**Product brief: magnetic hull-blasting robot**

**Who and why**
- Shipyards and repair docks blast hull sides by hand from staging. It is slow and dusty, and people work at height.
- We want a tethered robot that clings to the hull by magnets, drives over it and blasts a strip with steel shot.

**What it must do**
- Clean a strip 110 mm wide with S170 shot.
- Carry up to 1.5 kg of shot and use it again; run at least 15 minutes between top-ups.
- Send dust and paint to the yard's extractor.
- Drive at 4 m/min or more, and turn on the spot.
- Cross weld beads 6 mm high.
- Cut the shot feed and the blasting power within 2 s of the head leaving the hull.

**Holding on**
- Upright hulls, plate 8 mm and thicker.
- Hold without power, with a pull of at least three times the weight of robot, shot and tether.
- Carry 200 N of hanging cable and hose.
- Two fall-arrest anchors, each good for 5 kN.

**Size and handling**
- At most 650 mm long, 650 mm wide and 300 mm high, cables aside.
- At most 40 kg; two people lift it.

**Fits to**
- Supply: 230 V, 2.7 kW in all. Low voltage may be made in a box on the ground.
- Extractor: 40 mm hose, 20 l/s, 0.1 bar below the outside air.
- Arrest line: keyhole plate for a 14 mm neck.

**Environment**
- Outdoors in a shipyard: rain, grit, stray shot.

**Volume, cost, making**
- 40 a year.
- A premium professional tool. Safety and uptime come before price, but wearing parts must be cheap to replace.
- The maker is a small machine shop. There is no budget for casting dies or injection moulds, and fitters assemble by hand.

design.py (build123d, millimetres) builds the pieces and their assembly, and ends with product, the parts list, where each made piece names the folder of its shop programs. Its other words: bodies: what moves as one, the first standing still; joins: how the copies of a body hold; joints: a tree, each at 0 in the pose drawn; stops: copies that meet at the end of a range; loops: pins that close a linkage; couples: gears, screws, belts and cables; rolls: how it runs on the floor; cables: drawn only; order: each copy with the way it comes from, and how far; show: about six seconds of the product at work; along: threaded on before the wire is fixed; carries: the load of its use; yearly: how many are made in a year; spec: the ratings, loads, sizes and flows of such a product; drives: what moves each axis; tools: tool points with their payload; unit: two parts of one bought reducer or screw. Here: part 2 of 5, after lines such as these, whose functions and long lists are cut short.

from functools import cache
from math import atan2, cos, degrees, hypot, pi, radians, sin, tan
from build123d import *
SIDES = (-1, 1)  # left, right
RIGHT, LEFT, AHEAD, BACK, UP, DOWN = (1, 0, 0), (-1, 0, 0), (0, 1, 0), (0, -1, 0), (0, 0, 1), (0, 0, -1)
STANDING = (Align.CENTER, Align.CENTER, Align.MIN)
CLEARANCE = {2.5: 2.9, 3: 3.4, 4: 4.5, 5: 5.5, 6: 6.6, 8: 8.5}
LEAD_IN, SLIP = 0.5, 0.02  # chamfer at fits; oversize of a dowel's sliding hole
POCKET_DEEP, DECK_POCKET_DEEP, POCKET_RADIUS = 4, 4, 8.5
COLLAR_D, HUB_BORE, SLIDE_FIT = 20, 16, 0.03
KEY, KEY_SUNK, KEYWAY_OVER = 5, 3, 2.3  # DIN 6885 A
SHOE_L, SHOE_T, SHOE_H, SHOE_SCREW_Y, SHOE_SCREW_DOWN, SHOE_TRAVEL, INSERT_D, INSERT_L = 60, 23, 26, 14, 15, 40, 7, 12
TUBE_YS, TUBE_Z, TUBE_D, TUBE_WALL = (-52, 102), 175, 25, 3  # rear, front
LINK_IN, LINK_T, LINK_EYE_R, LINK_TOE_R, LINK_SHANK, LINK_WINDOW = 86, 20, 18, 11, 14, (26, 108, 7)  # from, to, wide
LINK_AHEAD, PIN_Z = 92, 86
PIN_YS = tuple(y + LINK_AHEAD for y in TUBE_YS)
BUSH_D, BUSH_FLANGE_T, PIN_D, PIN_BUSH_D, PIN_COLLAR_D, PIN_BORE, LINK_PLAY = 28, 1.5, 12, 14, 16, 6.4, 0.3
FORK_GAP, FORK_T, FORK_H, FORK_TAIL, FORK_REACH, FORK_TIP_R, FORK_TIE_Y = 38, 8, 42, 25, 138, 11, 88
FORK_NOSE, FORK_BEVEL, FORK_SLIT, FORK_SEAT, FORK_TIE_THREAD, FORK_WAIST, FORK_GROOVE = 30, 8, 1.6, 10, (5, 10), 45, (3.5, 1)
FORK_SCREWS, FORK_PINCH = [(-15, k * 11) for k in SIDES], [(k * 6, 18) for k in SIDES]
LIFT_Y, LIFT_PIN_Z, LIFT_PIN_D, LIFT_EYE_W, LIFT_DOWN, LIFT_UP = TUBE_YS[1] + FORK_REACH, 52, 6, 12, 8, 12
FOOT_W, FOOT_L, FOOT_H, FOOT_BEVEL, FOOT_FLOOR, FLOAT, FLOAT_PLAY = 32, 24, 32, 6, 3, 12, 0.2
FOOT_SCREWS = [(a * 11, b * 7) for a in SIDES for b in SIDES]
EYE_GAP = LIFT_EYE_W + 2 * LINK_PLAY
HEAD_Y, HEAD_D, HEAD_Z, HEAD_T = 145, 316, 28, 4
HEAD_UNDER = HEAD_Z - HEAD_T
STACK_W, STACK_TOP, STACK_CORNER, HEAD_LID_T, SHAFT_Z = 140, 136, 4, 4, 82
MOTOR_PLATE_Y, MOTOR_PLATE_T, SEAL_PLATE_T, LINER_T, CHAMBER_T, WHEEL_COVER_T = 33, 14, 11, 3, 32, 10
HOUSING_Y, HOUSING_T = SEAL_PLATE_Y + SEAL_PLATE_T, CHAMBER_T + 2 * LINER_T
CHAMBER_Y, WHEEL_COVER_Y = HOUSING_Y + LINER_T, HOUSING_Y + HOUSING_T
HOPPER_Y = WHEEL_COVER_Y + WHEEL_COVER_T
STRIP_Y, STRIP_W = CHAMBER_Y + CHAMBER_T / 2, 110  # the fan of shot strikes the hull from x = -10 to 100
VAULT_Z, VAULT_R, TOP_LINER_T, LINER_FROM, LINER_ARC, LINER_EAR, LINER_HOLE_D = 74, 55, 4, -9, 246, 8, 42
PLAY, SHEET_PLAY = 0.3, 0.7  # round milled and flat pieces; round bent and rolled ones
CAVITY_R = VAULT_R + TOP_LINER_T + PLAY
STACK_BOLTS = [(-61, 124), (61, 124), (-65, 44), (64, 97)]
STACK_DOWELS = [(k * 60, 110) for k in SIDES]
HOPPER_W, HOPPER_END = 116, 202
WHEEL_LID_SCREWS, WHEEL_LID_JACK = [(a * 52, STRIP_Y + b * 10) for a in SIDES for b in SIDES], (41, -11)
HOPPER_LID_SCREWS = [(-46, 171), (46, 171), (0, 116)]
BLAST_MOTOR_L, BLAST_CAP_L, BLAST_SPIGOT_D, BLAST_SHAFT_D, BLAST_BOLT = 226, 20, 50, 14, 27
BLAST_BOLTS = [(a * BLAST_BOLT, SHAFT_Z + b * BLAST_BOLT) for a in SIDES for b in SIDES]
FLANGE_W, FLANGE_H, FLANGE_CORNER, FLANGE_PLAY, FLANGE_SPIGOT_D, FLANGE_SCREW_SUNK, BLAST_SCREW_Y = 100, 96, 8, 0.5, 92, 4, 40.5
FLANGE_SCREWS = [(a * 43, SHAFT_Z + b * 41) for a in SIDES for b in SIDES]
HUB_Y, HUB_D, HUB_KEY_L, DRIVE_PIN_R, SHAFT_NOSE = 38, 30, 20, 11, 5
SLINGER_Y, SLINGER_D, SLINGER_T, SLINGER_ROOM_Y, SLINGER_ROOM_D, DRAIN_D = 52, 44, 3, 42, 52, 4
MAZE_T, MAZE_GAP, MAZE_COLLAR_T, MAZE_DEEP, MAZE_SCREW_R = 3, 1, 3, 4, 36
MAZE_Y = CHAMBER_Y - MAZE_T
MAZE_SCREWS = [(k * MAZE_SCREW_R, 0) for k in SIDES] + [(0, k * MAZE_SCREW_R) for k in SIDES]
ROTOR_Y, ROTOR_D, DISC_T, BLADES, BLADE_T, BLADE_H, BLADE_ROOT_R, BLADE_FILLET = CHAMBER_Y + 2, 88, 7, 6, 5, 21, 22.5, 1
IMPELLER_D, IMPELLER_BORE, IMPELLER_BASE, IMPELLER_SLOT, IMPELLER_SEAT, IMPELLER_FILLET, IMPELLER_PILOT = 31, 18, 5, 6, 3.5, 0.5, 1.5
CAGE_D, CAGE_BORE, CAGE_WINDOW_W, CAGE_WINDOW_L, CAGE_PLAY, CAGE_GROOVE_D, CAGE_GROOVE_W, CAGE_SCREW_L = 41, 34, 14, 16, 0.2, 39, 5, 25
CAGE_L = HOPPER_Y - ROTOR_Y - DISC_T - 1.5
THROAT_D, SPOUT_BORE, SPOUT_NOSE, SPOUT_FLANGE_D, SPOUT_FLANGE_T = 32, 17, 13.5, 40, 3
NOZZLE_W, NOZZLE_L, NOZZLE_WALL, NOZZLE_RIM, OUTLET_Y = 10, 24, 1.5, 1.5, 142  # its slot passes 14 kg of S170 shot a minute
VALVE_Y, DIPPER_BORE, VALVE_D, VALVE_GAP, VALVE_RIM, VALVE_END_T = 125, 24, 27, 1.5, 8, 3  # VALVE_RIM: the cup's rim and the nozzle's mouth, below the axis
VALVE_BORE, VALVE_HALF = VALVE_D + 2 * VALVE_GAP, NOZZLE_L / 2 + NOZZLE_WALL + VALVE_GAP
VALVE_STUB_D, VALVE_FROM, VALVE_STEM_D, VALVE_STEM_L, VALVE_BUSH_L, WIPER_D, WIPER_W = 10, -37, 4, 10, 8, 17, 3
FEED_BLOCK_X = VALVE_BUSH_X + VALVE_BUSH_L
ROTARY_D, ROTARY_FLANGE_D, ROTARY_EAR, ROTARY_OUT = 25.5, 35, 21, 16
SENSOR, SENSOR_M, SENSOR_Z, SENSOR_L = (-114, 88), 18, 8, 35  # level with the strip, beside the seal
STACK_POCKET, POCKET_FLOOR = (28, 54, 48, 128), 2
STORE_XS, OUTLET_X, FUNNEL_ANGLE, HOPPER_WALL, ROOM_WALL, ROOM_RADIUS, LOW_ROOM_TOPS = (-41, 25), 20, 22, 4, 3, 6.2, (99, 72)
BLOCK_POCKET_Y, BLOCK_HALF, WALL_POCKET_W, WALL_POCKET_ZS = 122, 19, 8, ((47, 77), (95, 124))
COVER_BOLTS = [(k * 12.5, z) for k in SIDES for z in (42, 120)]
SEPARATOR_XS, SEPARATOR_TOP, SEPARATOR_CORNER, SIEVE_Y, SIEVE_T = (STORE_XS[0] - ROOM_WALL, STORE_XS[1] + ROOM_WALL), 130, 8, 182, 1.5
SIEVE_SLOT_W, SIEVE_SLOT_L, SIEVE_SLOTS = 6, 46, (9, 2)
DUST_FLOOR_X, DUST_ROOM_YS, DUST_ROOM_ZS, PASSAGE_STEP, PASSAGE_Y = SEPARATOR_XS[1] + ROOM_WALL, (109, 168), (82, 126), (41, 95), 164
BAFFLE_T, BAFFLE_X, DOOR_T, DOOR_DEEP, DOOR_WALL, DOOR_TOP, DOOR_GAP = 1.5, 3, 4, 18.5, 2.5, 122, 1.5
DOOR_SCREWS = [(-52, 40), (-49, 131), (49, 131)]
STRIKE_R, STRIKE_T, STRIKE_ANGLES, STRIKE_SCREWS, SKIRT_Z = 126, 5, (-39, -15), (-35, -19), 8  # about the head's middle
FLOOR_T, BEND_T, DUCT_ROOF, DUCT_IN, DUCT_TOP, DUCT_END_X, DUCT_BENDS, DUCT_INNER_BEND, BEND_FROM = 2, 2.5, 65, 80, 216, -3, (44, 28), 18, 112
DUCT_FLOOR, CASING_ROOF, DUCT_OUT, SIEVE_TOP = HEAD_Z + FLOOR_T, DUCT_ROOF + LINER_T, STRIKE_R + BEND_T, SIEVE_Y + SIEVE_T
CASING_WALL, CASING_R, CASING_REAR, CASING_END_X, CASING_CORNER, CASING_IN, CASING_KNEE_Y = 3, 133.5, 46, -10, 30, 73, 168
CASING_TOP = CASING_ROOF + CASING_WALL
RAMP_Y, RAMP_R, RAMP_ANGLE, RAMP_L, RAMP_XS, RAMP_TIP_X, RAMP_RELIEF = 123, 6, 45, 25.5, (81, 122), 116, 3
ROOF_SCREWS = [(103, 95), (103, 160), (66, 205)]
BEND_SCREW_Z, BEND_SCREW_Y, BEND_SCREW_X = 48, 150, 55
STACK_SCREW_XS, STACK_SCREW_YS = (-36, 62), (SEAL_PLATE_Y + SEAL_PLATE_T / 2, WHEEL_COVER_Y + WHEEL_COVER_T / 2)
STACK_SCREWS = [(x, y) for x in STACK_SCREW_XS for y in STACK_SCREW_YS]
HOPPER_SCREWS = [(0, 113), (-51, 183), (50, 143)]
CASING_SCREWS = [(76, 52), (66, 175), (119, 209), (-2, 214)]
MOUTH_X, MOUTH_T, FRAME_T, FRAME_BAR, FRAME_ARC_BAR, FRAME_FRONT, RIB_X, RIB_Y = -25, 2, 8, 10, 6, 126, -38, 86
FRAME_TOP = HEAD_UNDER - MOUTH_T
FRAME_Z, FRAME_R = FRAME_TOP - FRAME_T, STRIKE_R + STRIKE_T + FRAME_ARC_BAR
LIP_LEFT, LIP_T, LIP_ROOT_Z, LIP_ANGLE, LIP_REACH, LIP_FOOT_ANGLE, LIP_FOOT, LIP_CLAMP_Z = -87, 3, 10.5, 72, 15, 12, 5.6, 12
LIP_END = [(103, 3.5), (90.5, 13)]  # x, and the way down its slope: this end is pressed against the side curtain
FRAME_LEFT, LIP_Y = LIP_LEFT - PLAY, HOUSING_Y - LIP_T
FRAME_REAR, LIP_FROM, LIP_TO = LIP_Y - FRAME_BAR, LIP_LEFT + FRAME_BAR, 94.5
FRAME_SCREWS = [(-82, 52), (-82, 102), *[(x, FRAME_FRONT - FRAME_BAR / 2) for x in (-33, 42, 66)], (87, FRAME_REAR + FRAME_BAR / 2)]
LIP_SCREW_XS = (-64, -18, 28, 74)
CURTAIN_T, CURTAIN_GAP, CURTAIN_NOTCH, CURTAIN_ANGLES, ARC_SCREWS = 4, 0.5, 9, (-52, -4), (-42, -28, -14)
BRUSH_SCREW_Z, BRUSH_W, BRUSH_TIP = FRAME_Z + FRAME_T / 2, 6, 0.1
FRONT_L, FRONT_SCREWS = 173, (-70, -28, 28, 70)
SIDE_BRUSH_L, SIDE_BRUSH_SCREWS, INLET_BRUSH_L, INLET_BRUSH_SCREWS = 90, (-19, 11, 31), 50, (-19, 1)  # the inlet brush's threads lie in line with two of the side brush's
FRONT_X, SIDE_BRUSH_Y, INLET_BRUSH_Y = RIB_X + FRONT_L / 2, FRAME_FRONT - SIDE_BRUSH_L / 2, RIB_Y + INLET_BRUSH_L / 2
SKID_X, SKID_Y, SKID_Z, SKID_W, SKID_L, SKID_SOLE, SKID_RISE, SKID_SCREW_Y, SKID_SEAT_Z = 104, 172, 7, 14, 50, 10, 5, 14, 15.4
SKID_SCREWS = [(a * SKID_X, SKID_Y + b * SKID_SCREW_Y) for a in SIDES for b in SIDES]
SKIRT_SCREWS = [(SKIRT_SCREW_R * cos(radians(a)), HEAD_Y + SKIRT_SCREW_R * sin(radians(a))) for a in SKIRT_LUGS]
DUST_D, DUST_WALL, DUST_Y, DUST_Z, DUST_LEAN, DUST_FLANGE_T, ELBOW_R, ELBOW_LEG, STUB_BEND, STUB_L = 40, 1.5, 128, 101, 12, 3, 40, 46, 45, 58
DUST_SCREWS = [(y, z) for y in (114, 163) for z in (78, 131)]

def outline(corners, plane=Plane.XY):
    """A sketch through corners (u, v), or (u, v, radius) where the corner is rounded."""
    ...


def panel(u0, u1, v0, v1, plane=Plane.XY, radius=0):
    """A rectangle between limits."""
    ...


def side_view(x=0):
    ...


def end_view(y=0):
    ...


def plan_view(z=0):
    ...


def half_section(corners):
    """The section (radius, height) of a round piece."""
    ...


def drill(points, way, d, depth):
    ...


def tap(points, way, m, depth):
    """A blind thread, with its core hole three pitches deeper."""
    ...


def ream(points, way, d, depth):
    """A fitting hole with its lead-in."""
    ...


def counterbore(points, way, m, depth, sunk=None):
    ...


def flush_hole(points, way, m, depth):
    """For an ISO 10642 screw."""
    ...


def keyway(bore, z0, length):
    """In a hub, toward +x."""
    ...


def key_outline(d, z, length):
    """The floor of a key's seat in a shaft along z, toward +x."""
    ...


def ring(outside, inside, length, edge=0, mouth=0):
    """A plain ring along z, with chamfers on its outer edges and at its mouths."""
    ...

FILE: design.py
def link_pin(face):
    """Stands on the head's side at x = face; a screw through it draws it tight."""
    collar, journal, reach = PIN_COLLAR_D / 2, (PIN_D - 0.06) / 2, LINK_IN - LINK_PLAY - face
    end = reach + LINK_T + 2 * LINK_PLAY
    with BuildPart() as pin:
        revolve(half_section([(0, 0), (collar - LEAD_IN, 0), (collar, LEAD_IN), (collar, reach), (journal, reach), (journal, end - LEAD_IN), (journal - LEAD_IN, end), (0, end)]), Axis.Z)
        Hole(PIN_BORE / 2)
    return pin.part


def make_rear_link_pin():
    return link_pin(STACK_W / 2)


def make_front_link_pin():
    return link_pin(HOPPER_W / 2)


def fork_clamp_outline():
    h, b, tail = FORK_H / 2, FORK_BEVEL, 2 - FORK_TAIL
    return outline([(tail, b / 2 - h), (tail + b / 2, -h), (FORK_NOSE - b, -h), (FORK_NOSE, b - h), (FORK_NOSE, h - b), (FORK_NOSE - b, h), (tail + b / 2, h), (tail, h - b / 2)],
                   side_view(-FORK_GAP / 2))


def fork_groove():
    return panel(-FORK_GAP / 2 - 4, FORK_GAP / 2 + 4, -FORK_GROOVE[0] / 2, FORK_GROOVE[0] / 2, plan_view(FORK_H / 2))


def make_fork_clamp():
    """A slit collar on the front tube; turned on it, it sets the head's height."""
    h = FORK_H / 2
    with BuildPart() as clamp:
        extrude(fork_clamp_outline(), FORK_GAP, dir=RIGHT)
        ream([(-FORK_GAP / 2, 0, 0)], RIGHT, TUBE_D, FORK_GAP)
        for k in SIDES:
            tap([(k * FORK_GAP / 2, y, z) for y, z in FORK_SCREWS], (-k, 0, 0), 4, 10)
        extrude(fork_groove(), FORK_GROOVE[1], dir=DOWN, mode=Mode.SUBTRACT)
        counterbore([(x, y, h) for x, y in FORK_PINCH], DOWN, 5, h, h - FORK_SEAT)
        drill([(x, y, 0) for x, y in FORK_PINCH], DOWN, 5, h)
        extrude(panel(0, FORK_NOSE, -FORK_SLIT / 2, FORK_SLIT / 2, side_view(-FORK_GAP / 2)), FORK_GAP, dir=RIGHT, mode=Mode.SUBTRACT)
    return clamp.part


def make_fork_plate():
    """Waisted, so that the actuator's lead passes under it at full lift."""
    h = FORK_H / 2
    with BuildPart() as plate:
        extrude(outline([(-FORK_TAIL, -h, 12), (FORK_NOSE - FORK_BEVEL, -h), (FORK_WAIST, -FORK_TIP_R, 20), (FORK_REACH + FORK_TIP_R, -FORK_TIP_R, 10),
                         (FORK_REACH + FORK_TIP_R, FORK_TIP_R, 10), (FORK_WAIST, FORK_TIP_R, 20), (FORK_NOSE - FORK_BEVEL, h), (-FORK_TAIL, h, 12)]), FORK_T, dir=UP)
        drill([(0, 0, 0)], UP, TUBE_D + 0.4, FORK_T)
        flush_hole([(y, z, FORK_T) for y, z in FORK_SCREWS], DOWN, 4, FORK_T)
        drill([(FORK_TIE_Y, 0, 0)], UP, CLEARANCE[5], FORK_T)
        ream([(FORK_REACH, 0, FORK_T)], DOWN, LIFT_PIN_D, FORK_T)
    return plate.part


def make_fork_tie():
    """Tapped M5 from both ends."""
    with BuildPart() as tie:
        Cylinder(6, FORK_GAP, align=STANDING)
        chamfer(tie.edges().filter_by(GeomType.CIRCLE), LEAD_IN)
        tap([(0, 0, 0)], UP, *FORK_TIE_THREAD)
        tap([(0, 0, FORK_GAP)], DOWN, *FORK_TIE_THREAD)
    return tie.part


def make_fork_spacer():
    """Centres the actuator's eye between the fork's plates."""
    return ring(16, LIFT_PIN_D + 0.2, (FORK_GAP - EYE_GAP) / 2, LEAD_IN)


def float_slot(x):
    with BuildSketch() as slot:
        SlotCenterToCenter(FLOAT - FLOAT_PLAY, LIFT_PIN_D + FLOAT_PLAY, rotation=90)
    return side_view(x) * Pos(0, LIFT_PIN_Z - HEAD_Z - FLOAT / 2) * slot.sketch


def make_lift_foot():
    """The clevis on the head plate. The head hangs on the actuator's pin; on an upright hull the slant of the links draws it there with 100 N.
    The slot lets it give way to what strikes its skids, so that the lift can never prise the robot off the hull"""
    half, b = FOOT_L / 2, FOOT_BEVEL
    with BuildPart() as foot:
        extrude(outline([(-half, 0), (half, 0), (half, FOOT_H - b), (half - b, FOOT_H), (b - half, FOOT_H), (-half, FOOT_H - b)], side_view(-FOOT_W / 2)), FOOT_W, dir=RIGHT)
        extrude(panel(-EYE_GAP / 2, EYE_GAP / 2, -half, half, plan_view(FOOT_FLOOR)), FOOT_H, dir=UP, mode=Mode.SUBTRACT)
        extrude(float_slot(-FOOT_W / 2), FOOT_W, dir=RIGHT, mode=Mode.SUBTRACT)
        tap([(x, y, 0) for x, y in FOOT_SCREWS], UP, 4, 9)
    return foot.part


# ---------------------------------------------------------------- blast head

def strike_side(corners, r, z=0, blend=0):
    """A plan whose right rear corner is cut off by an arc about the head's middle."""
    with BuildSketch() as corner:
        add(panel(0, HEAD_D, 0, HEAD_Y))
        with Locations((0, HEAD_Y)):
            Circle(r, mode=Mode.SUBTRACT)
    with BuildSketch() as shape:
        add(outline(corners))
        add(corner.sketch, mode=Mode.SUBTRACT)
        if blend:
            fillet([vertex for vertex in shape.vertices() if abs(hypot(vertex.X, vertex.Y - HEAD_Y) - r) < 0.01], blend)
    return plan_view(z) * shape.sketch


def radial(angle, r, z):
    """A point about a piece's z, and the way from it to that axis."""
    out = Vector(cos(radians(angle)), sin(radians(angle)), 0)
    return [out * r + Vector(0, 0, z)], -out


def head_opening(z):
    rear, front = HOUSING_Y - PLAY, WHEEL_COVER_Y + PLAY
    return strike_side([(-CAVITY_R, rear), (HEAD_D, rear), (HEAD_D, RAMP_Y), (DUCT_IN, RAMP_Y), (DUCT_IN, front), (-CAVITY_R, front)], STRIKE_R + STRIKE_T + SHEET_PLAY, z)


def make_head_plate():
    """The liners pass through its opening, and cover its edge."""
    def spots(places):
        return [(x, y - HEAD_Y, 0) for x, y in places]
    with BuildPart() as plate:
        Cylinder(HEAD_D / 2, HEAD_T, align=STANDING)
        extrude(Pos(0, -HEAD_Y) * head_opening(0), HEAD_T, dir=UP, mode=Mode.SUBTRACT)
        flush_hole(spots(STACK_SCREWS + HOPPER_SCREWS + CASING_SCREWS), UP, 4, HEAD_T)
        drill(spots((x, LIFT_Y + y) for x, y in FOOT_SCREWS), UP, CLEARANCE[4], HEAD_T)
        drill(spots(SKIRT_SCREWS + SKID_SCREWS + FRAME_SCREWS), UP, 4, HEAD_T)
        drill(spots([SENSOR]), UP, SENSOR_M, HEAD_T)  # M18 x 1
    return plate.part


def stack_plate(thick, bolt_d, dowel_d):
    """One of the plates of the wheel housing, from y = 0."""
    half = STACK_W / 2
    with BuildPart() as plate:
        extrude(outline([(-half, HEAD_Z), (half, HEAD_Z), (half, STACK_TOP, STACK_CORNER), (-half, STACK_TOP, STACK_CORNER)], end_view()), thick, dir=AHEAD)
        drill([(x, 0, z) for x, z in STACK_BOLTS], AHEAD, bolt_d, thick)
        ream([(x, 0, z) for x, z in STACK_DOWELS], AHEAD, dowel_d, thick)
    return plate.part


def stack_pockets(y):
    """They lighten a plate, and the next one closes them"""
    x0, x1, z0, z1 = STACK_POCKET
    return [panel(k * x0, k * x1, z0, z1, end_view(y), POCKET_RADIUS) for k in SIDES]


def make_motor_plate():
    """An arch round the motor's flange; it carries the rear link pins."""
    half = FLANGE_W / 2 + FLANGE_PLAY
    blank = stack_plate(MOTOR_PLATE_T, CLEARANCE[5], 6)
    with BuildPart() as plate:
        add(blank)
        extrude(panel(-half, half, 0, SHAFT_Z + FLANGE_H / 2 + FLANGE_PLAY, end_view(), FLANGE_CORNER + FLANGE_PLAY), MOTOR_PLATE_T, dir=AHEAD, mode=Mode.SUBTRACT)
        for k in SIDES:
            tap([(k * STACK_W / 2, PIN_YS[0] - MOTOR_PLATE_Y, PIN_Z)], (-k, 0, 0), 6, 14)
    return plate.part


def flange_outline():
    return panel(-FLANGE_W / 2, FLANGE_W / 2, SHAFT_Z - FLANGE_H / 2, SHAFT_Z + FLANGE_H / 2, end_view(), FLANGE_CORNER)


def flange_spigot():
    with BuildSketch() as spigot:
        Circle((FLANGE_SPIGOT_D - 0.1) / 2)
    return end_view(MOTOR_PLATE_T) * Pos(0, SHAFT_Z) * spigot.sketch


def make_motor_flange():
    """Its spigot centres the wheel in the seal plate. The slinger's room is open to the air toward the hull:
    the head's suction draws clean air up the labyrinth, and grit drains out"""
    face, floor = MAZE_Y - MOTOR_PLATE_Y, SLINGER_ROOM_Y - MOTOR_PLATE_Y
    with BuildPart() as flange:
        extrude(flange_outline(), MOTOR_PLATE_T, dir=AHEAD)
        extrude(flange_spigot(), face - MOTOR_PLATE_T, dir=AHEAD)
        chamfer(flange.edges().group_by(Axis.Y)[-1], LEAD_IN)
        drill([(0, 0, SHAFT_Z)], AHEAD, HUB_D + 2 * MAZE_GAP, floor)
        drill([(0, face, SHAFT_Z)], BACK, SLINGER_ROOM_D, face - floor)
        ream([(0, 0, SHAFT_Z)], AHEAD, BLAST_SPIGOT_D, 4)
        counterbore([(x, face, z) for x, z in BLAST_BOLTS], BACK, 6, face, MAZE_Y - BLAST_SCREW_Y)
        counterbore([(x, 0, z) for x, z in FLANGE_SCREWS], AHEAD, 5, MOTOR_PLATE_T, FLANGE_SCREW_SUNK)
        tap([(x, face, SHAFT_Z + z) for x, z in MAZE_SCREWS], BACK, 4, 8.5)
        drill([(12, floor + DRAIN_D / 2 + 0.1, SHAFT_Z - FLANGE_H / 2)], UP, DRAIN_D, FLANGE_H / 2)
    return flange.part


def make_labyrinth_ring():
    """Its collar stands in the groove of the wheel's disc, 1 mm clear all round, so that nothing rubs"""
    r, bore, top = FLANGE_SPIGOT_D / 2 - 0.2, HUB_D / 2 + MAZE_GAP, ROTOR_Y + MAZE_DEEP - MAZE_GAP - MAZE_Y
    with BuildPart() as piece:
        revolve(half_section([(bore, 0), (r, 0), (r, MAZE_T - LEAD_IN), (r - LEAD_IN, MAZE_T), (bore + MAZE_COLLAR_T, MAZE_T), (bore + MAZE_COLLAR_T, top), (bore, top)]), Axis.Z)
        flush_hole([(x, y, MAZE_T) for x, y in MAZE_SCREWS], DOWN, 4, MAZE_T)
    return piece.part


def make_seal_plate():
    """The wheel passes through its bore, which the flange's spigot closes."""
    blank = stack_plate(SEAL_PLATE_T, CLEARANCE[5], 6 + SLIP)
    with BuildPart() as plate:
        add(blank)
        ream([(0, 0, SHAFT_Z)], AHEAD, FLANGE_SPIGOT_D, SEAL_PLATE_T)
        drill([(x, 0, z) for x, z in FLANGE_SCREWS], AHEAD, 5, SEAL_PLATE_T)
        tap([(x, SEAL_PLATE_T / 2, HEAD_Z) for x in STACK_SCREW_XS], UP, 4, 13)
    return plate.part


def side_liner(hole_d, end):
    """The top liner's edge holds it against the housing's side; its shoulder carries the top liner's ear and the roof liner."""
    r, shoulder = VAULT_R + TOP_LINER_T, DUCT_ROOF - PLAY
    neck = VAULT_R * cos(radians(LINER_FROM)) - SHEET_PLAY
    with BuildSketch() as shape:
        with Locations((0, VAULT_Z)):
            Circle(r)
        add(panel(0, end, HEAD_UNDER, shoulder))
        add(panel(neck, end, shoulder, STACK_TOP), mode=Mode.SUBTRACT)
        add(panel(-r, r, 0, HEAD_UNDER), mode=Mode.SUBTRACT)
    with BuildPart() as liner:
        extrude(end_view() * shape.sketch, LINER_T, dir=AHEAD)
        drill([(0, 0, SHAFT_Z)], AHEAD, hole_d, LINER_T)
    return liner.part


def make_rear_liner():
    return side_liner(FLANGE_SPIGOT_D + 1, STRIKE_R * cos(radians(STRIKE_ANGLES[0])))


def make_side_liner():
    return side_liner(LINER_HOLE_D, DUCT_IN)


def inspection_window(z):
    return panel(-24, 24, 10, HOUSING_T - 10, plan_view(z), 4.5)

def make_wheel_housing():
    """An arch over the wheel, straight below its crown, so that the liners slide out of it. Its right leg ends over the roof liner."""
    blank = stack_plate(HOUSING_T, CLEARANCE[5], 6 + SLIP)
    with BuildPart() as housing:
        add(blank)
        drill([(0, 0, VAULT_Z)], AHEAD, 2 * CAVITY_R, HOUSING_T)
        extrude(panel(-CAVITY_R, CAVITY_R, 0, VAULT_Z, end_view()), HOUSING_T, dir=AHEAD, mode=Mode.SUBTRACT)
        extrude(panel(0, STACK_W, 0, CASING_ROOF + PLAY, end_view()), HOUSING_T, dir=AHEAD, mode=Mode.SUBTRACT)
        extrude(inspection_window(STACK_TOP), 12, dir=DOWN, mode=Mode.SUBTRACT)
        tap([(x, y - HOUSING_Y, STACK_TOP) for x, y in WHEEL_LID_SCREWS], DOWN, 4, 9.5)
    return housing.part


def make_top_liner():
    """An arc of wear strip. The forcing screw presses its ears onto the side liners, and its other end onto the mouth plate"""
    with BuildPart() as liner:
        for width, arc in ((CHAMBER_T, LINER_ARC), (HOUSING_T, LINER_EAR)):
            revolve(panel(VAULT_R, VAULT_R + TOP_LINER_T, PLAY - width / 2, width / 2 - PLAY), Axis((0, 0, 0), BACK), arc)
    return liner.part


def make_wheel_lid():
    """Closes the window over the top liner, and carries its forcing screw; a second thread jacks the lid off."""
    with BuildPart() as lid:
        Box(HOPPER_W, CHAMBER_T, HEAD_LID_T, align=STANDING)
        flush_hole([(x, y - STRIP_Y, HEAD_LID_T) for x, y in WHEEL_LID_SCREWS], DOWN, 4, HEAD_LID_T)
        drill([(0, 0, 0), (*WHEEL_LID_JACK, 0)], UP, 4, HEAD_LID_T)
    return lid.part


def make_wheel_cover():
    """The feed side of the housing. It seats the control cage, which a set screw locks from the left."""
    middle, boss = WHEEL_COVER_T / 2, STACK_POCKET[0]
    blank = stack_plate(WHEEL_COVER_T, 5, 6 + SLIP)
    with BuildPart() as cover:
        add(blank)
        ream([(0, 0, SHAFT_Z)], AHEAD, CAGE_D, WHEEL_COVER_T)
        counterbore([(x, 0, z) for x, z in COVER_BOLTS], AHEAD, 4, WHEEL_COVER_T)
        for shape in stack_pockets(WHEEL_COVER_T):
            extrude(shape, WHEEL_COVER_T - POCKET_FLOOR, dir=BACK, mode=Mode.SUBTRACT)
        drill([(-STACK_W / 2, middle, SHAFT_Z)], RIGHT, CLEARANCE[4], STACK_W / 2 - boss)
        drill([(-boss, middle, SHAFT_Z)], RIGHT, 4, boss)
        tap([(x, middle, HEAD_Z) for x in STACK_SCREW_XS], UP, 4, 13)
    return cover.part


def drive_pins(z):
    return [(0, k * DRIVE_PIN_R, z) for k in SIDES]


def make_wheel_hub():
    """Keyed on the motor's shaft; its flange slings off what passes the labyrinth"""
    length, r, low = ROTOR_Y - HUB_Y, HUB_D / 2, SLINGER_Y - HUB_Y
    with BuildPart() as hub:
        revolve(half_section([(0, 0), (r - 1, 0), (r, 1), (r, low), (SLINGER_D / 2, low), (SLINGER_D / 2, low + SLINGER_T), (r, low + SLINGER_T),
                              (r, length - LEAD_IN), (r - LEAD_IN, length), (0, length)]), Axis.Z)
        ream([(0, 0, 0)], UP, BLAST_SHAFT_D, length)
        keyway(BLAST_SHAFT_D, 0, length)
        ream(drive_pins(length), DOWN, 4, 8)
    return hub.part


def blades():
    tip = ROTOR_D / 2 - BLADE_FILLET - 0.5
    with BuildSketch() as shape:
        with PolarLocations((BLADE_ROOT_R + tip) / 2, BLADES):
            RectangleRounded(tip - BLADE_ROOT_R, BLADE_T, 1.5)
    return plan_view(DISC_T) * shape.sketch


def maze_groove():
    with BuildSketch() as shape:
        Circle(HUB_D / 2 + MAZE_COLLAR_T + 2 * MAZE_GAP)
        Circle(HUB_D / 2, mode=Mode.SUBTRACT)
    return shape.sketch


def make_blast_wheel():
    """A disc with six radial blades, balanced to G2.5. At 14000 rpm their tips run at 62 m/s and throw the shot at 78"""
    with BuildPart() as wheel:
        Cylinder(ROTOR_D / 2, DISC_T, align=STANDING)
        extrude(blades(), BLADE_H, dir=UP)
        fillet([edge for wire in wheel.faces().filter_by(Axis.Z).sort_by(Axis.Z)[1].inner_wires() for edge in wire.edges()], BLADE_FILLET)
        extrude(maze_groove(), MAZE_DEEP, dir=UP, mode=Mode.SUBTRACT)
        fillet(wheel.edges().filter_by_position(Axis.Z, MAZE_DEEP, MAZE_DEEP), IMPELLER_FILLET)
        ream([(0, 0, 0)], UP, BLAST_SHAFT_D, DISC_T)
        drill(drive_pins(0), UP, 4.2, DISC_T)
    return wheel.part


def impeller_passage():
    """The eye, and the slots that cross in it"""
    with BuildSketch() as shape:
        Circle(IMPELLER_BORE / 2)
        with PolarLocations(0, BLADES // 2, 0, 180):
            Rectangle(IMPELLER_SLOT, IMPELLER_D + 8)
    return plan_view(IMPELLER_BASE) * shape.sketch


def dowel_seats():
    """Blind, so that they keep the drive dowels in"""
    with BuildSketch() as shape:
        with Locations(*drive_pins(0)):
            Circle(4.2 / 2)
    return shape.sketch


def make_impeller():
    """Pushes the shot out through the cage's window"""
    pilot, r = (BLAST_SHAFT_D - 0.2) / 2, IMPELLER_D / 2
    with BuildPart() as passage:
        extrude(impeller_passage(), BLADE_H, dir=UP)
        fillet(passage.edges().group_by(Axis.Z)[0], IMPELLER_FILLET)
    with BuildPart() as impeller:
        revolve(half_section([(0, -IMPELLER_PILOT), (pilot - LEAD_IN, -IMPELLER_PILOT), (pilot, LEAD_IN - IMPELLER_PILOT), (pilot, 0), (r, 0), (r, BLADE_H), (0, BLADE_H)]), Axis.Z)
        add(passage.part, mode=Mode.SUBTRACT)
        Hole(CLEARANCE[6] / 2)
        extrude(dowel_seats(), IMPELLER_SEAT, dir=UP, mode=Mode.SUBTRACT)
        fillet(impeller.edges().filter_by_position(Axis.Z, IMPELLER_SEAT, IMPELLER_SEAT), IMPELLER_FILLET)
    return impeller.part


def cage_window(x):
    middle = HOPPER_Y - ROTOR_Y - DISC_T - (BLADE_H + IMPELLER_BASE) / 2
    return panel(-CAGE_WINDOW_W / 2, CAGE_WINDOW_W / 2, middle - CAGE_WINDOW_L / 2, middle + CAGE_WINDOW_L / 2, side_view(x), 3.5)


def cage_profile():
    bore, r, end = CAGE_BORE / 2, (CAGE_D - CAGE_PLAY) / 2, 0.1
    return [(bore, end), (r - LEAD_IN, end), (r, end + LEAD_IN), (r, CAGE_L - LEAD_IN), (r - LEAD_IN, CAGE_L), (bore, CAGE_L)]


def make_control_cage():
    """Its window of about 50 degrees aims the fan of shot. With the wheel out, it is turned or drawn out by hand; a set screw in its groove locks it"""
    near = (WHEEL_COVER_T - CAGE_GROOVE_W) / 2
    with BuildPart() as cage:
        revolve(half_section(cage_profile()), Axis.Z)
        revolve(half_section([(CAGE_GROOVE_D / 2, near), (CAGE_D / 2, near), (CAGE_D / 2, near + CAGE_GROOVE_W), (CAGE_GROOVE_D / 2, near + CAGE_GROOVE_W)]), Axis.Z, mode=Mode.SUBTRACT)
        extrude(cage_window(0), CAGE_D, dir=RIGHT, mode=Mode.SUBTRACT)
    return cage.part


def make_feed_spout():
    """Narrows the throat to the impeller's eye; its flange lies between the hopper and the cage"""
    nose, flange, back = (CAGE_BORE - 0.4) / 2, (SPOUT_FLANGE_D - 0.2) / 2, SPOUT_FLANGE_T - 0.1
    with BuildPart() as spout:
        revolve(half_section([(SPOUT_BORE / 2, -SPOUT_NOSE), (nose - 1, -SPOUT_NOSE), (nose, 1 - SPOUT_NOSE), (nose, 0), (flange, 0), (flange, back - LEAD_IN),
                              (flange - LEAD_IN, back), (THROAT_D / 2, back), (SPOUT_BORE / 2, 2 - SPOUT_NOSE)]), Axis.Z)
    return spout.part


def nozzle_outline(y, wall):
    with BuildSketch() as shape:
        SlotOverall(NOZZLE_L + 2 * wall, NOZZLE_W + 2 * wall)
    return end_view(y) * Pos(0, SHAFT_Z) * shape.sketch


def make_feed_nozzle():
    """Meters the shot, and reaches down to the rim of the valve's cup"""
    mouth = VALVE_Y - VALVE_RIM
    with BuildPart() as nozzle:
        extrude(nozzle_outline(mouth, NOZZLE_WALL), OUTLET_Y - mouth, dir=AHEAD)
        extrude(nozzle_outline(OUTLET_Y, NOZZLE_WALL + NOZZLE_RIM), NOZZLE_RIM, dir=AHEAD)
        extrude(nozzle_outline(mouth, 0), OUTLET_Y + NOZZLE_RIM - mouth, dir=AHEAD, mode=Mode.SUBTRACT)
    return nozzle.part


def valve_profile():
    r, bore, stub, end = VALVE_D / 2, DIPPER_BORE / 2, (VALVE_STUB_D - 0.05) / 2, VALVE_HALF + VALVE_END_T
    return [(0, VALVE_FROM), (stub - LEAD_IN, VALVE_FROM), (stub, VALVE_FROM + LEAD_IN), (stub, -end), (r - LEAD_IN, -end), (r, LEAD_IN - end), (r, end), (bore, end), (bore, -VALVE_HALF), (0, -VALVE_HALF)]


def make_valve_shaft():
    """A dipper valve, with no magnet. Shut, its cup lies under the nozzle, with its rim level with the mouth, and the shot stands in it at its angle of repose;
    a quarter turn takes the cup wholly out of the stream. It passes nozzle and bore 1.5 clear, so it never pinches a grain"""
    with BuildPart() as shaft:
        revolve(half_section(valve_profile()), Axis.Z)
        extrude(panel(-VALVE_D, VALVE_D, -VALVE_HALF, VALVE_HALF, end_view(-VALVE_RIM)), VALVE_D, dir=AHEAD, mode=Mode.SUBTRACT)
        drill([(0, 0, VALVE_FROM)], UP, VALVE_STEM_D + 0.1, VALVE_STEM_L)
        drill([(-VALVE_STUB_D / 2, 0, VALVE_FROM + 5)], RIGHT, 3, VALVE_STUB_D / 2)
    return shaft.part


def make_valve_end():
    """Closes the cup, and is its second journal"""
    r, stub, end = (DIPPER_BORE - SLIDE_FIT) / 2, (VALVE_STUB_D - 0.05) / 2, FEED_BLOCK_X - VALVE_HALF - 0.5
    with BuildPart() as piece:
        revolve(half_section([(0, 0), (r - LEAD_IN, 0), (r, LEAD_IN), (r, VALVE_END_T), (stub, VALVE_END_T), (stub, end - LEAD_IN), (stub - LEAD_IN, end), (0, end)]), Axis.Z)
    return piece.part


def make_valve_bush():
    """Pressed into the hopper; a wiper in its face keeps the fines out of the journal"""
    r, bore, seat = (VALVE_BORE + 0.1) / 2, (VALVE_STUB_D + 0.2) / 2, WIPER_D / 2
    with BuildPart() as bush:
        revolve(half_section([(seat + LEAD_IN, 0), (r - LEAD_IN, 0), (r, LEAD_IN), (r, VALVE_BUSH_L - LEAD_IN), (r - LEAD_IN, VALVE_BUSH_L), (bore, VALVE_BUSH_L),
                              (bore, WIPER_W), (seat, WIPER_W), (seat, LEAD_IN)]), Axis.Z)
    return bush.part


def separator_room():
    return panel(*SEPARATOR_XS, HEAD_Z - 16, SEPARATOR_TOP, end_view(SIEVE_Y), SEPARATOR_CORNER)


def rebound_inlet():
    """The notch through which the duct enters"""
    return panel(0, HOPPER_W / 2 + 16, HEAD_Z - 16, CASING_TOP + PLAY, end_view(SIEVE_Y), ROOM_RADIUS)


def air_passage(y, top=DUST_ROOM_ZS[1]):
    """Down the right wall to the dust room, round the link pin's thread"""
    (step_x, step_z), right, low, r = PASSAGE_STEP, HOPPER_W / 2 - ROOM_WALL, CASING_TOP + DOOR_GAP + DOOR_WALL, 4.2
    return outline([(DUST_FLOOR_X, low, r), (step_x, low, r), (step_x, step_z), (right, step_z, r), (right, top, r), (DUST_FLOOR_X, top, r)], end_view(y))


def dust_room():
    return panel(*DUST_ROOM_YS, *DUST_ROOM_ZS, side_view(DUST_FLOOR_X), 6.5)


def funnel(x, below=0):
    """A corner on the store's floor, or so far below it."""
    return x, OUTLET_Y + max(abs(x) - OUTLET_X, 0) * tan(radians(FUNNEL_ANGLE)) - below


def room(corners):
    return outline([(x, y, ROOM_RADIUS) for x, y in corners], plan_view(HEAD_Z))


def hopper_rooms():
    """The store with its funnel, and the room of the valve's actuator; they run right through."""
    (left, right), side, rear, top = STORE_XS, HOPPER_WALL - HOPPER_W / 2, HOPPER_Y + HOPPER_WALL, SIEVE_Y + ROOM_RADIUS
    return [room([funnel(left), funnel(-OUTLET_X), (right, OUTLET_Y), (right, top), (left, top)]),
            room([(side, rear), (-FEED_BLOCK_X, rear), funnel(-FEED_BLOCK_X, ROOM_WALL), funnel(side, ROOM_WALL)])]


def hopper_pockets():
    """From below, each with the height of its end: two widen the store, and one lightens the right wall."""
    side, top = HOPPER_W / 2 - HOPPER_WALL, SIEVE_Y - ROOM_WALL
    wings = [(room([(k * 8, OUTLET_Y), funnel(k * OUTLET_X), funnel(k * side), (k * side, top), (k * 8, top)]), z) for k, z in zip(SIDES, LOW_ROOM_TOPS)]
    return [*wings, (panel(DUST_FLOOR_X, side, HOPPER_Y + HOPPER_WALL, OUTLET_Y - HOPPER_WALL, plan_view(HEAD_Z), ROOM_RADIUS), LOW_ROOM_TOPS[1])]


def block_pocket(z):
    """Lightens the feed block, above and below the valve"""
    return panel(STORE_XS[0], FEED_BLOCK_X, BLOCK_POCKET_Y, OUTLET_Y - ROOM_WALL, plan_view(z), ROOM_RADIUS)


def wall_pockets():
    """They lighten the left wall, above and below the link pin's thread."""
    left = ROOM_WALL - HOPPER_W / 2
    return [panel(left, left + WALL_POCKET_W, *heights, end_view(SIEVE_Y + ROOM_WALL), 3.2) for heights in WALL_POCKET_ZS]


def make_hopper():
    """The air wash is sunk in its front, which is uppermost at work; under the sieve lies the store, filled to 14 below it with 1 kg of shot. The duct turns shot and air down through the sieve.
    The shot stays."""
    half, height = HOPPER_W / 2, STACK_TOP - HEAD_Z
    with BuildPart() as hopper:
        extrude(panel(-half, half, HOPPER_Y, HOPPER_END, plan_view(HEAD_Z)), height, dir=UP)
        for shape, top in [*[(shape, STACK_TOP) for shape in hopper_rooms()], *hopper_pockets()]:
            extrude(shape, top - HEAD_Z, dir=UP, mode=Mode.SUBTRACT)
        for k in SIDES:
            extrude(block_pocket(SHAFT_Z + k * BLOCK_HALF), height, dir=(0, 0, k), mode=Mode.SUBTRACT)
        for shape in (separator_room(), rebound_inlet(), air_passage(PASSAGE_Y), *wall_pockets()):
            extrude(shape, half, dir=AHEAD, mode=Mode.SUBTRACT)
        extrude(dust_room(), half, dir=RIGHT, mode=Mode.SUBTRACT)
        extrude(nozzle_outline(VALVE_Y, NOZZLE_WALL + 0.1), OUTLET_Y - VALVE_Y, dir=AHEAD, mode=Mode.SUBTRACT)
        drill([(0, HOPPER_Y, SHAFT_Z)], AHEAD, THROAT_D, VALVE_Y - HOPPER_Y)
        drill([(0, HOPPER_Y, SHAFT_Z)], AHEAD, SPOUT_FLANGE_D, SPOUT_FLANGE_T)
        drill([(-half, VALVE_Y, SHAFT_Z)], RIGHT, VALVE_BORE + 2, half - FEED_BLOCK_X)
        ream([(-FEED_BLOCK_X, VALVE_Y, SHAFT_Z)], RIGHT, VALVE_BORE, 2 * FEED_BLOCK_X)
        drill([(-half, VALVE_Y, SHAFT_Z + k * ROTARY_EAR) for k in SIDES], RIGHT, 3, HOPPER_WALL)
        tap([(x, HOPPER_Y, z) for x, z in COVER_BOLTS], AHEAD, 4, 11.5)
        tap([(x, HOPPER_END, z) for x, z in DOOR_SCREWS], BACK, 4, 11.5)
        tap([(x, y, STACK_TOP) for x, y in HOPPER_LID_SCREWS], DOWN, 4, STACK_TOP - DUST_ROOM_ZS[1])
        tap([(x, y, HEAD_Z) for x, y in HOPPER_SCREWS], UP, 4, 13)
        tap([(half, y, z) for y, z in DUST_SCREWS], LEFT, 4, 9)
        for k in SIDES:
            tap([(k * half, PIN_YS[1], PIN_Z)], (-k, 0, 0), 6, 11.5)
    return hopper.part


def make_hopper_lid():
    with BuildPart() as lid:
        extrude(panel(-HOPPER_W / 2, HOPPER_W / 2, HOPPER_Y + 0.5, HOPPER_END, radius=2), HEAD_LID_T, dir=UP)
        flush_hole([(x, y, HEAD_LID_T) for x, y in HOPPER_LID_SCREWS], DOWN, 4, HEAD_LID_T)
    return lid.part


def round_casing(left, right, top, gap, inset=0, radius=0, inner=0, y=0):
    """An L over the hopper's front, which keeps a gap from the duct's casing."""
    low, x, z = HEAD_Z + PLAY + inset, CASING_END_X - gap - inset, CASING_TOP + gap + inset
    corners = [(left + inset, low, radius), (x, low, radius), (x, z, inner), (right - inset, z, radius), (right - inset, top - inset, radius), (left + inset, top - inset, radius)]
    return outline([corner if corner[2] else corner[:2] for corner in corners], end_view(y))


def door_hood(inset):
    """Over the baffle's window and the mouth of the air passage; inset: 0 for its outside, or a wall's thickness for its room."""
    return round_casing(SEPARATOR_XS[0] - DOOR_WALL, HOPPER_W / 2, DOOR_TOP, DOOR_GAP, inset, 9 - inset, 4.2 + inset)


def door_outline():
    return round_casing(-HOPPER_W / 2, HOPPER_W / 2, STACK_TOP, DOOR_GAP, radius=3, inner=4.2)


def make_hopper_door():
    """Off after three screws, with the head in place: shot is poured in, and the sieve is brushed off"""
    with BuildPart() as door:
        extrude(door_outline(), DOOR_T, dir=AHEAD)
        extrude(door_hood(0), DOOR_DEEP, dir=AHEAD)
        extrude(door_hood(DOOR_WALL), DOOR_DEEP - DOOR_WALL, dir=AHEAD, mode=Mode.SUBTRACT)
        drill([(x, 0, z) for x, z in DOOR_SCREWS], AHEAD, CLEARANCE[4], DOOR_T)
    return door.part


def make_baffle():
    """Lies under the door. Its window is on the far side from the duct, so that the shot has no straight way to the extractor"""
    with BuildPart() as baffle:
        extrude(round_casing(-HOPPER_W / 2, HOPPER_W / 2, STACK_TOP, PLAY), BAFFLE_T, dir=AHEAD)
        extrude(round_casing(SEPARATOR_XS[0] - DOOR_WALL, BAFFLE_X + DOOR_WALL, DOOR_TOP, DOOR_GAP, DOOR_WALL, 6.5, 6.5), BAFFLE_T, dir=AHEAD, mode=Mode.SUBTRACT)
        extrude(air_passage(0, DOOR_TOP - DOOR_WALL), BAFFLE_T, dir=AHEAD, mode=Mode.SUBTRACT)
        drill([(x, 0, z) for x, z in DOOR_SCREWS], AHEAD, CLEARANCE[4], BAFFLE_T)
    return baffle.part


def make_sieve():
    """Lies on the store's ledges, under the ends of the duct's liners. It keeps back what would choke the nozzle, until the shot has broken it up"""
    (left, right), low, top = SEPARATOR_XS, HEAD_Z + PLAY, SEPARATOR_TOP - PLAY
    with BuildPart() as sieve:
        extrude(outline([(left + PLAY, low), (right - PLAY, low), (right - PLAY, top, SEPARATOR_CORNER), (left + PLAY, top, SEPARATOR_CORNER)], end_view()), SIEVE_T, dir=AHEAD)
        with BuildSketch(end_view()):
            with Locations(((left + right) / 2, (low + top) / 2 - 1)), GridLocations(SIEVE_SLOT_W + SIEVE_T, SIEVE_SLOT_L + SIEVE_T, *SIEVE_SLOTS):
                RectangleRounded(SIEVE_SLOT_W, SIEVE_SLOT_L, 2)
        extrude(amount=-SIEVE_T, mode=Mode.SUBTRACT)
    return sieve.part


def casing_outline(z, reach=HOPPER_END + PLAY, radius=ROOM_RADIUS):
    """It keeps clear of the wheel housing and the hopper; reach and radius: the rear edge of its arm, and the corner under it."""
    stack, side, right, top, r = STACK_W / 2 + PLAY, HOPPER_W / 2 + PLAY, DUCT_OUT + CASING_WALL, DUCT_TOP + BEND_T + CASING_WALL, ROOM_RADIUS
    return strike_side([(stack, CASING_REAR), (right, CASING_REAR), (right, top, CASING_CORNER), (CASING_END_X, top, 3), (CASING_END_X, reach), (side, reach, radius), (side, CASING_KNEE_Y),
                        (CASING_IN, CASING_KNEE_Y, r), (CASING_IN, HOPPER_Y + r, r), (stack, HOPPER_Y)], CASING_R + CASING_WALL, z)


def duct_room(z):
    """Its corners are tighter than the bend liner's, which so bears on the straight walls alone."""
    rear, front, top, left, r = HOUSING_Y - PLAY, WHEEL_COVER_Y + PLAY, DUCT_TOP + BEND_T, DUCT_END_X - BEND_T - 1, ROOM_RADIUS
    return strike_side([(HOPPER_W / 2 - 8, rear, r), (DUCT_OUT, rear), (DUCT_OUT, top, DUCT_BENDS[0]), (left, top, DUCT_BENDS[1]), (left, SIEVE_Y, r), (DUCT_IN, SIEVE_Y, DUCT_INNER_BEND),
                        (DUCT_IN, front), (HOPPER_W / 2 - 8, front, r)], CASING_R, z, r)


def make_duct_casing():
    """Leads the shot from the wheel up the hull, over and down into the hopper. It stands on the floor liner, and slides off with its other liners, to the right and forward"""
    with BuildPart() as casing:
        extrude(casing_outline(DUCT_FLOOR), CASING_TOP - DUCT_FLOOR, dir=UP)
        extrude(duct_room(CASING_ROOF), CASING_ROOF, dir=DOWN, mode=Mode.SUBTRACT)
        tap([(x, y, DUCT_FLOOR) for x, y in CASING_SCREWS], UP, 4, 11.5)
        drill([(x, y, CASING_ROOF) for x, y in ROOF_SCREWS], UP, CLEARANCE[4], CASING_WALL)
        for point, way in bend_screws():
            drill([point], way, 5.5, CASING_WALL)
    return casing.part


def bend_screws():
    """Where their heads bear, and their ways"""
    return [((DUCT_OUT + CASING_WALL, BEND_SCREW_Y, BEND_SCREW_Z), LEFT), ((BEND_SCREW_X, DUCT_TOP + BEND_T + CASING_WALL, BEND_SCREW_Z), BACK)]


def make_bend_liner():
    """The outer wall of the duct, along which the shot slides; it begins behind the strike plate and ends over the sieve"""
    def path(out):
        return [(STRIKE_R + out, BEND_FROM), (STRIKE_R + out, DUCT_TOP + out, DUCT_BENDS[0] + out), (DUCT_END_X - out, DUCT_TOP + out, DUCT_BENDS[1] + out), (DUCT_END_X - out, SIEVE_TOP + SHEET_PLAY)]
    with BuildPart() as liner:
        extrude(outline(path(BEND_T) + path(0)[::-1], plan_view(DUCT_FLOOR + PLAY)), DUCT_ROOF - DUCT_FLOOR - 2 * PLAY, dir=UP)
        for point, way in bend_screws():
            drill([point], way, 4, CASING_WALL + BEND_T)
    return liner.part


def make_roof_liner():
    """Its tongue lies under the housing's right leg. Its other end closes the duct right down to the sieve"""
    rear, front, tongue, low = HOUSING_Y + PLAY, WHEEL_COVER_Y - PLAY, CAVITY_R + PLAY, SIEVE_TOP + SHEET_PLAY
    right, top, left, inner = DUCT_OUT - PLAY, DUCT_TOP + BEND_T - PLAY, DUCT_END_X - BEND_T, DUCT_IN + PLAY
    with BuildPart() as liner:
        extrude(strike_side([(tongue, rear), (right, rear), (right, top, DUCT_BENDS[0]), (left, top, DUCT_BENDS[1]), (left, low),
                             (inner, low, DUCT_INNER_BEND), (inner, front), (tongue, front)], CASING_R - SHEET_PLAY), LINER_T, dir=UP)
        drill([(x, y, 0) for x, y in ROOF_SCREWS], UP, 4, LINER_T)
    return liner.part


def floor_outline():
    """Open over the mouth, with a relief on each side of the ramp"""
    rear, front, relief, end = HOUSING_Y - PLAY, WHEEL_COVER_Y + PLAY, RAMP_XS[0] - RAMP_RELIEF, DUCT_OUT - 1
    with BuildSketch() as shape:
        add(casing_outline(0, SIEVE_TOP + PLAY, 1))
        add(strike_side([(0, rear), (end, rear), (end, RAMP_Y), (relief, RAMP_Y), (relief, front), (0, front)], STRIKE_R + STRIKE_T + SHEET_PLAY), mode=Mode.SUBTRACT)
        with Locations(*CASING_SCREWS, FRAME_SCREWS[-1]):
            Circle(CLEARANCE[4] / 2, mode=Mode.SUBTRACT)
    return shape.sketch


def make_floor_liner():
    """Its ramp dips through the head plate, and scoops the shot that runs low over the hull into the duct"""
    (left, right), axis = RAMP_XS, Axis((0, RAMP_Y, -RAMP_R), RIGHT)
    with BuildPart() as liner:
        extrude(floor_outline(), FLOOR_T, dir=UP)
        revolve(panel(left, right, 0, FLOOR_T, end_view(RAMP_Y)), axis, RAMP_ANGLE)
        extrude(outline([(left, RAMP_Y), (left, RAMP_Y - RAMP_L), (RAMP_TIP_X, RAMP_Y - RAMP_L), (right, RAMP_Y)]).rotate(axis, RAMP_ANGLE), FLOOR_T,
                dir=Vector(UP).rotate(Axis.X, RAMP_ANGLE))
    return liner.part


def arc_wall(r, thick, low, top, angles):
    """About z, from +x on."""
    with BuildPart() as wall:
        revolve(half_section([(r, low), (r + thick, low), (r + thick, top), (r, top)]), Axis.Z, angles[1] - angles[0])
    return wall.part


def make_strike_plate():
    """Takes the first rebound and turns it up the hull. It is screwed to the seal frame, and comes out with it"""
    blank = arc_wall(STRIKE_R, STRIKE_T, SKIRT_Z, DUCT_ROOF - SHEET_PLAY, STRIKE_ANGLES)
    with BuildPart() as plate:
        add(blank)
        for angle in STRIKE_SCREWS:
            drill(*radial(angle - STRIKE_ANGLES[0], STRIKE_R + STRIKE_T, BRUSH_SCREW_Z), 4, STRIKE_T + 1)
    return plate.part


def make_dust_flange():
    """Closes the dust room; the elbow is welded onto it."""
    with BuildPart() as flange:
        extrude(panel(HOPPER_Y + 0.5, DUST_ROOM_YS[1] + 5, DUST_ROOM_ZS[0] - 9, STACK_TOP - 0.5, side_view(), 2), DUST_FLANGE_T, dir=RIGHT)
        drill([(0, DUST_Y, DUST_Z)], RIGHT, DUST_D - 2 * DUST_WALL, DUST_FLANGE_T)
        drill([(0, y, z) for y, z in DUST_SCREWS], RIGHT, CLEARANCE[4], DUST_FLANGE_T)
    return flange.part


def make_dust_stub():
    """Takes a 40 mm suction hose, 25 deep, under a worm-drive clamp."""
    return ring(DUST_D, DUST_D - 2 * DUST_WALL, STUB_L)


def seal_outline():
    return strike_side([(FRAME_LEFT, FRAME_REAR), (HEAD_D, FRAME_REAR), (HEAD_D, FRAME_FRONT), (FRAME_LEFT, FRAME_FRONT)], FRAME_R)


def make_mouth_plate():
    """Shields the head plate inside the seal, and carries the liners"""
    front, ramp, inlet = CHAMBER_Y + CHAMBER_T, FRAME_FRONT - FRAME_BAR + 2, -CAVITY_R - FRAME_BAR / 2
    with BuildPart() as plate:
        extrude(seal_outline(), MOUTH_T, dir=UP)
        extrude(strike_side([(MOUTH_X, CHAMBER_Y), (HEAD_D, CHAMBER_Y), (HEAD_D, ramp), (DUCT_IN, ramp), (DUCT_IN, front), (MOUTH_X, front)], STRIKE_R + STRIKE_T + PLAY),
                MOUTH_T, dir=UP, mode=Mode.SUBTRACT)
        extrude(outline([(FRAME_LEFT + FRAME_BAR, CHAMBER_Y), (inlet, CHAMBER_Y), (inlet, WHEEL_COVER_Y + 5), (RIB_X, WHEEL_COVER_Y + 5), (RIB_X, HEAD_Y), (FRAME_LEFT + FRAME_BAR, HEAD_Y)]),
                MOUTH_T, dir=UP, mode=Mode.SUBTRACT)
        drill([(x, y, 0) for x, y in FRAME_SCREWS], UP, CLEARANCE[4], MOUTH_T)
    return plate.part

def make_seal_frame():
    """Carries lip, curtains, brushes and strike plate. The air comes in at its left end, down a trap that shot can't climb,
    and sweeps the whole lip to the right and up the strike plate"""
    left, front, rib, z = FRAME_LEFT + FRAME_BAR, FRAME_FRONT - FRAME_BAR, RIB_X + FRAME_BAR, FRAME_T / 2
    with BuildPart() as frame:
        extrude(seal_outline(), FRAME_T, dir=UP)
        extrude(strike_side([(left, LIP_Y), (HEAD_D, LIP_Y), (HEAD_D, front), (rib, front), (rib, RIB_Y), (RIB_X, RIB_Y), (RIB_X, HEAD_Y), (left, HEAD_Y)],
                            STRIKE_R + STRIKE_T), FRAME_T, dir=UP, mode=Mode.SUBTRACT)
        flush_hole([(x, y, 0) for x, y in FRAME_SCREWS], UP, 4, FRAME_T)
        drill([(x, FRAME_REAR, z) for x in LIP_SCREW_XS], AHEAD, CLEARANCE[4], FRAME_BAR)
        drill([(FRONT_X + x, FRAME_FRONT, z) for x in FRONT_SCREWS], BACK, 4, FRAME_BAR)
        drill([(FRAME_LEFT, SIDE_BRUSH_Y + y, z) for y in SIDE_BRUSH_SCREWS] + [(RIB_X, INLET_BRUSH_Y + y, z) for y in INLET_BRUSH_SCREWS], RIGHT, 4, FRAME_BAR)
        with Locations((0, HEAD_Y, 0)):
            for angle in ARC_SCREWS:
                drill(*radial(angle, FRAME_R, z), 4, FRAME_ARC_BAR + 1)
            for angle in STRIKE_SCREWS:
                drill(*radial(angle, FRAME_R, z), CLEARANCE[4], FRAME_ARC_BAR + 1)
    return frame.part


def make_lower_lip():
    """Trails behind its root, so that a weld lifts it. Its foot stands steeply on the hull, 12 degrees off upright, and leaves no wedge for the shot that it catches.
    Free of the hull it reaches 7 lower; it is set down with the robot creeping forward"""
    half, a, b = LIP_T / 2, radians(LIP_ANGLE), radians(LIP_FOOT_ANGLE)
    knee = (half - LIP_REACH * sin(a), LIP_ROOT_Z - LIP_REACH * cos(a))
    middle = [((half, FRAME_TOP), 0, 0), ((half, LIP_ROOT_Z), 0, a), (knee, a, b), ((knee[0] - LIP_FOOT * sin(b), knee[1] - LIP_FOOT * cos(b)), b, b)]
    (root_x, _), (foot_x, _), slope = *LIP_END, Plane((0, half, LIP_ROOT_Z), x_dir=RIGHT, z_dir=(0, cos(a), -sin(a)))

    def face(side):
        corners = []
        for (y, z), before, after in middle:
            mean, off = (before + after) / 2, side * half / cos((after - before) / 2)
            corners.append((y + off * cos(mean), z - off * sin(mean), *[2 * LIP_T if side * (after - before) > 0 else LIP_T] * (after != before)))
        return corners
    with BuildPart() as lip:
        extrude(outline(face(1) + face(-1)[::-1], side_view(LIP_LEFT)), root_x - LIP_LEFT, dir=RIGHT)
        for ends in ((LIP_LEFT, LIP_FROM), (LIP_TO, root_x)):  # under the frame's sides
            extrude(panel(*ends, FRAME_Z - 0.2, HEAD_UNDER, end_view()), LIP_T, dir=AHEAD, mode=Mode.SUBTRACT)
        extrude(outline([*LIP_END, (foot_x, 2 * LIP_REACH), (root_x, 2 * LIP_REACH)], slope), LIP_REACH, both=True, mode=Mode.SUBTRACT)
        drill([(x, 0, BRUSH_SCREW_Z) for x in LIP_SCREW_XS], AHEAD, 4.2, LIP_T)
    return lip.part


def make_lip_clamp():
    """Pinches the lip's root and shields it, flush with the rear liner"""
    with BuildPart() as clamp:
        extrude(panel(LIP_FROM, LIP_TO, LIP_CLAMP_Z, FRAME_TOP, end_view(), 1), LINER_T, dir=AHEAD)
        drill([(x, 0, BRUSH_SCREW_Z) for x in LIP_SCREW_XS], AHEAD, 4, LINER_T)
    return clamp.part


def make_side_curtain():
    """Stops the flat end of the fan, which rebounds under the strike plate, before it reaches the brush"""
    blank = arc_wall(FRAME_R, CURTAIN_T, CURTAIN_GAP, FRAME_TOP, CURTAIN_ANGLES)
    with BuildPart() as curtain:
        add(blank)
        for angle in ARC_SCREWS:
            drill(*radial(angle - CURTAIN_ANGLES[0], FRAME_R + CURTAIN_T, BRUSH_SCREW_Z), 4.2, CURTAIN_T + 1)
        with Locations(*[Rot(0, 0, angle - CURTAIN_ANGLES[0]) * Pos(FRAME_R, 0, FRAME_TOP) for angle in STRIKE_SCREWS]):  # round the heads of the strike plate's screws
            Box(4 * CURTAIN_T, CURTAIN_NOTCH, FRAME_T + CURTAIN_NOTCH, mode=Mode.SUBTRACT)
    return curtain.part


def make_front_curtain():
    """Stops what runs under the ramp"""
    with BuildPart() as curtain:
        extrude(panel(-FRONT_L / 2, FRONT_L / 2, CURTAIN_GAP, FRAME_TOP, end_view()), CURTAIN_T, dir=AHEAD)
        drill([(x, 0, BRUSH_SCREW_Z) for x in FRONT_SCREWS], AHEAD, 4.2, CURTAIN_T)
    return curtain.part


def make_head_skid():
    """A guard, which passes over the welds; the head lands on two of them before any steel of it meets the hull"""
    half, sole, toe = SKID_L / 2, SKID_SOLE / 2, SKID_Z + SKID_RISE
    with BuildPart() as skid:
        extrude(outline([(-half, HEAD_UNDER), (-half, toe, 3), (-sole, SKID_Z), (sole, SKID_Z), (half, toe, 3), (half, HEAD_UNDER)], side_view(-SKID_W / 2)), SKID_W, dir=RIGHT)
        counterbore([(0, k * SKID_SCREW_Y, 0) for k in SIDES], UP, 4, HEAD_UNDER, SKID_SEAT_Z)
    return skid.part


# ---------------------------------------------------------------- standard parts

def screw_shank(m, length):
    return [(0, -length), (m / 2 - 0.12 * m, -length), (m / 2, 0.12 * m - length)]


def hex_socket(z, flats, depth):
    with BuildSketch() as socket:
        RegularPolygon(flats / 2, 6, major_radius=False)
    extrude(plan_view(z) * socket.sketch, depth, dir=DOWN, mode=Mode.SUBTRACT)


@cache
def make_cap_screw(m, length):
    """ISO 4762"""
    head, flats = {3: (5.5, 2.5), 4: (7, 3), 5: (8.5, 4), 6: (10, 5), 8: (13, 6)}[m]
    with BuildPart() as screw:
        revolve(half_section([*screw_shank(m, length), (m / 2, 0), (head / 2, 0), (head / 2, 0.9 * m), (0.45 * head, m), (0, m)]), Axis.Z)
        hex_socket(m, flats, 0.55 * m)
    return screw.part


@cache
def make_button_screw(m, length):
    """ISO 7380"""
    r, high, flats = 0.95 * m if m < 6 else 5.25, 0.55 * m, {2.5: 1.5, 3: 2, 4: 2.5, 6: 4}[m]
    with BuildPart() as screw:
        revolve(half_section([*screw_shank(m, length), (m / 2, 0), (r, 0), (r, 0.15 * high), (0.75 * r, 0.75 * high, high), (0.45 * r, high), (0, high)]), Axis.Z)
        hex_socket(high, flats, 0.6 * high)
    return screw.part


@cache
def make_flush_screw(m, length):
    """ISO 10642"""
    with BuildPart() as screw:
        revolve(half_section([*screw_shank(m, length), (m / 2, -0.62 * m), (1.12 * m, 0), (0, 0)]), Axis.Z)
        hex_socket(0, {4: 2.5, 5: 3}[m], 0.44 * m)
    return screw.part


def make_set_screw(m, length):
    """ISO 4026"""
    with BuildPart() as screw:
        revolve(half_section([*screw_shank(m, length), (m / 2, 0), (0, 0)]), Axis.Z)
        hex_socket(0, m / 2, m / 2)
    return screw.part


def make_insert():
    """Brass, knurled, M6"""
    with BuildPart() as insert:
        Cylinder(INSERT_D / 2, INSERT_L, align=(Align.CENTER, Align.CENTER, Align.MAX))
        Hole(3)
    return insert.part


@cache
def make_dowel(d, length):
    """ISO 2338"""
    with BuildPart() as dowel:
        Cylinder(d / 2, length, align=STANDING)
        chamfer(dowel.edges().filter_by(GeomType.CIRCLE), d / 10)
    return dowel.part


def make_key(d, length):
    """DIN 6885 A, as it lies in a shaft along z"""
    with BuildPart() as key:
        extrude(key_outline(d, 0, length), KEY, dir=RIGHT)
    return key.part
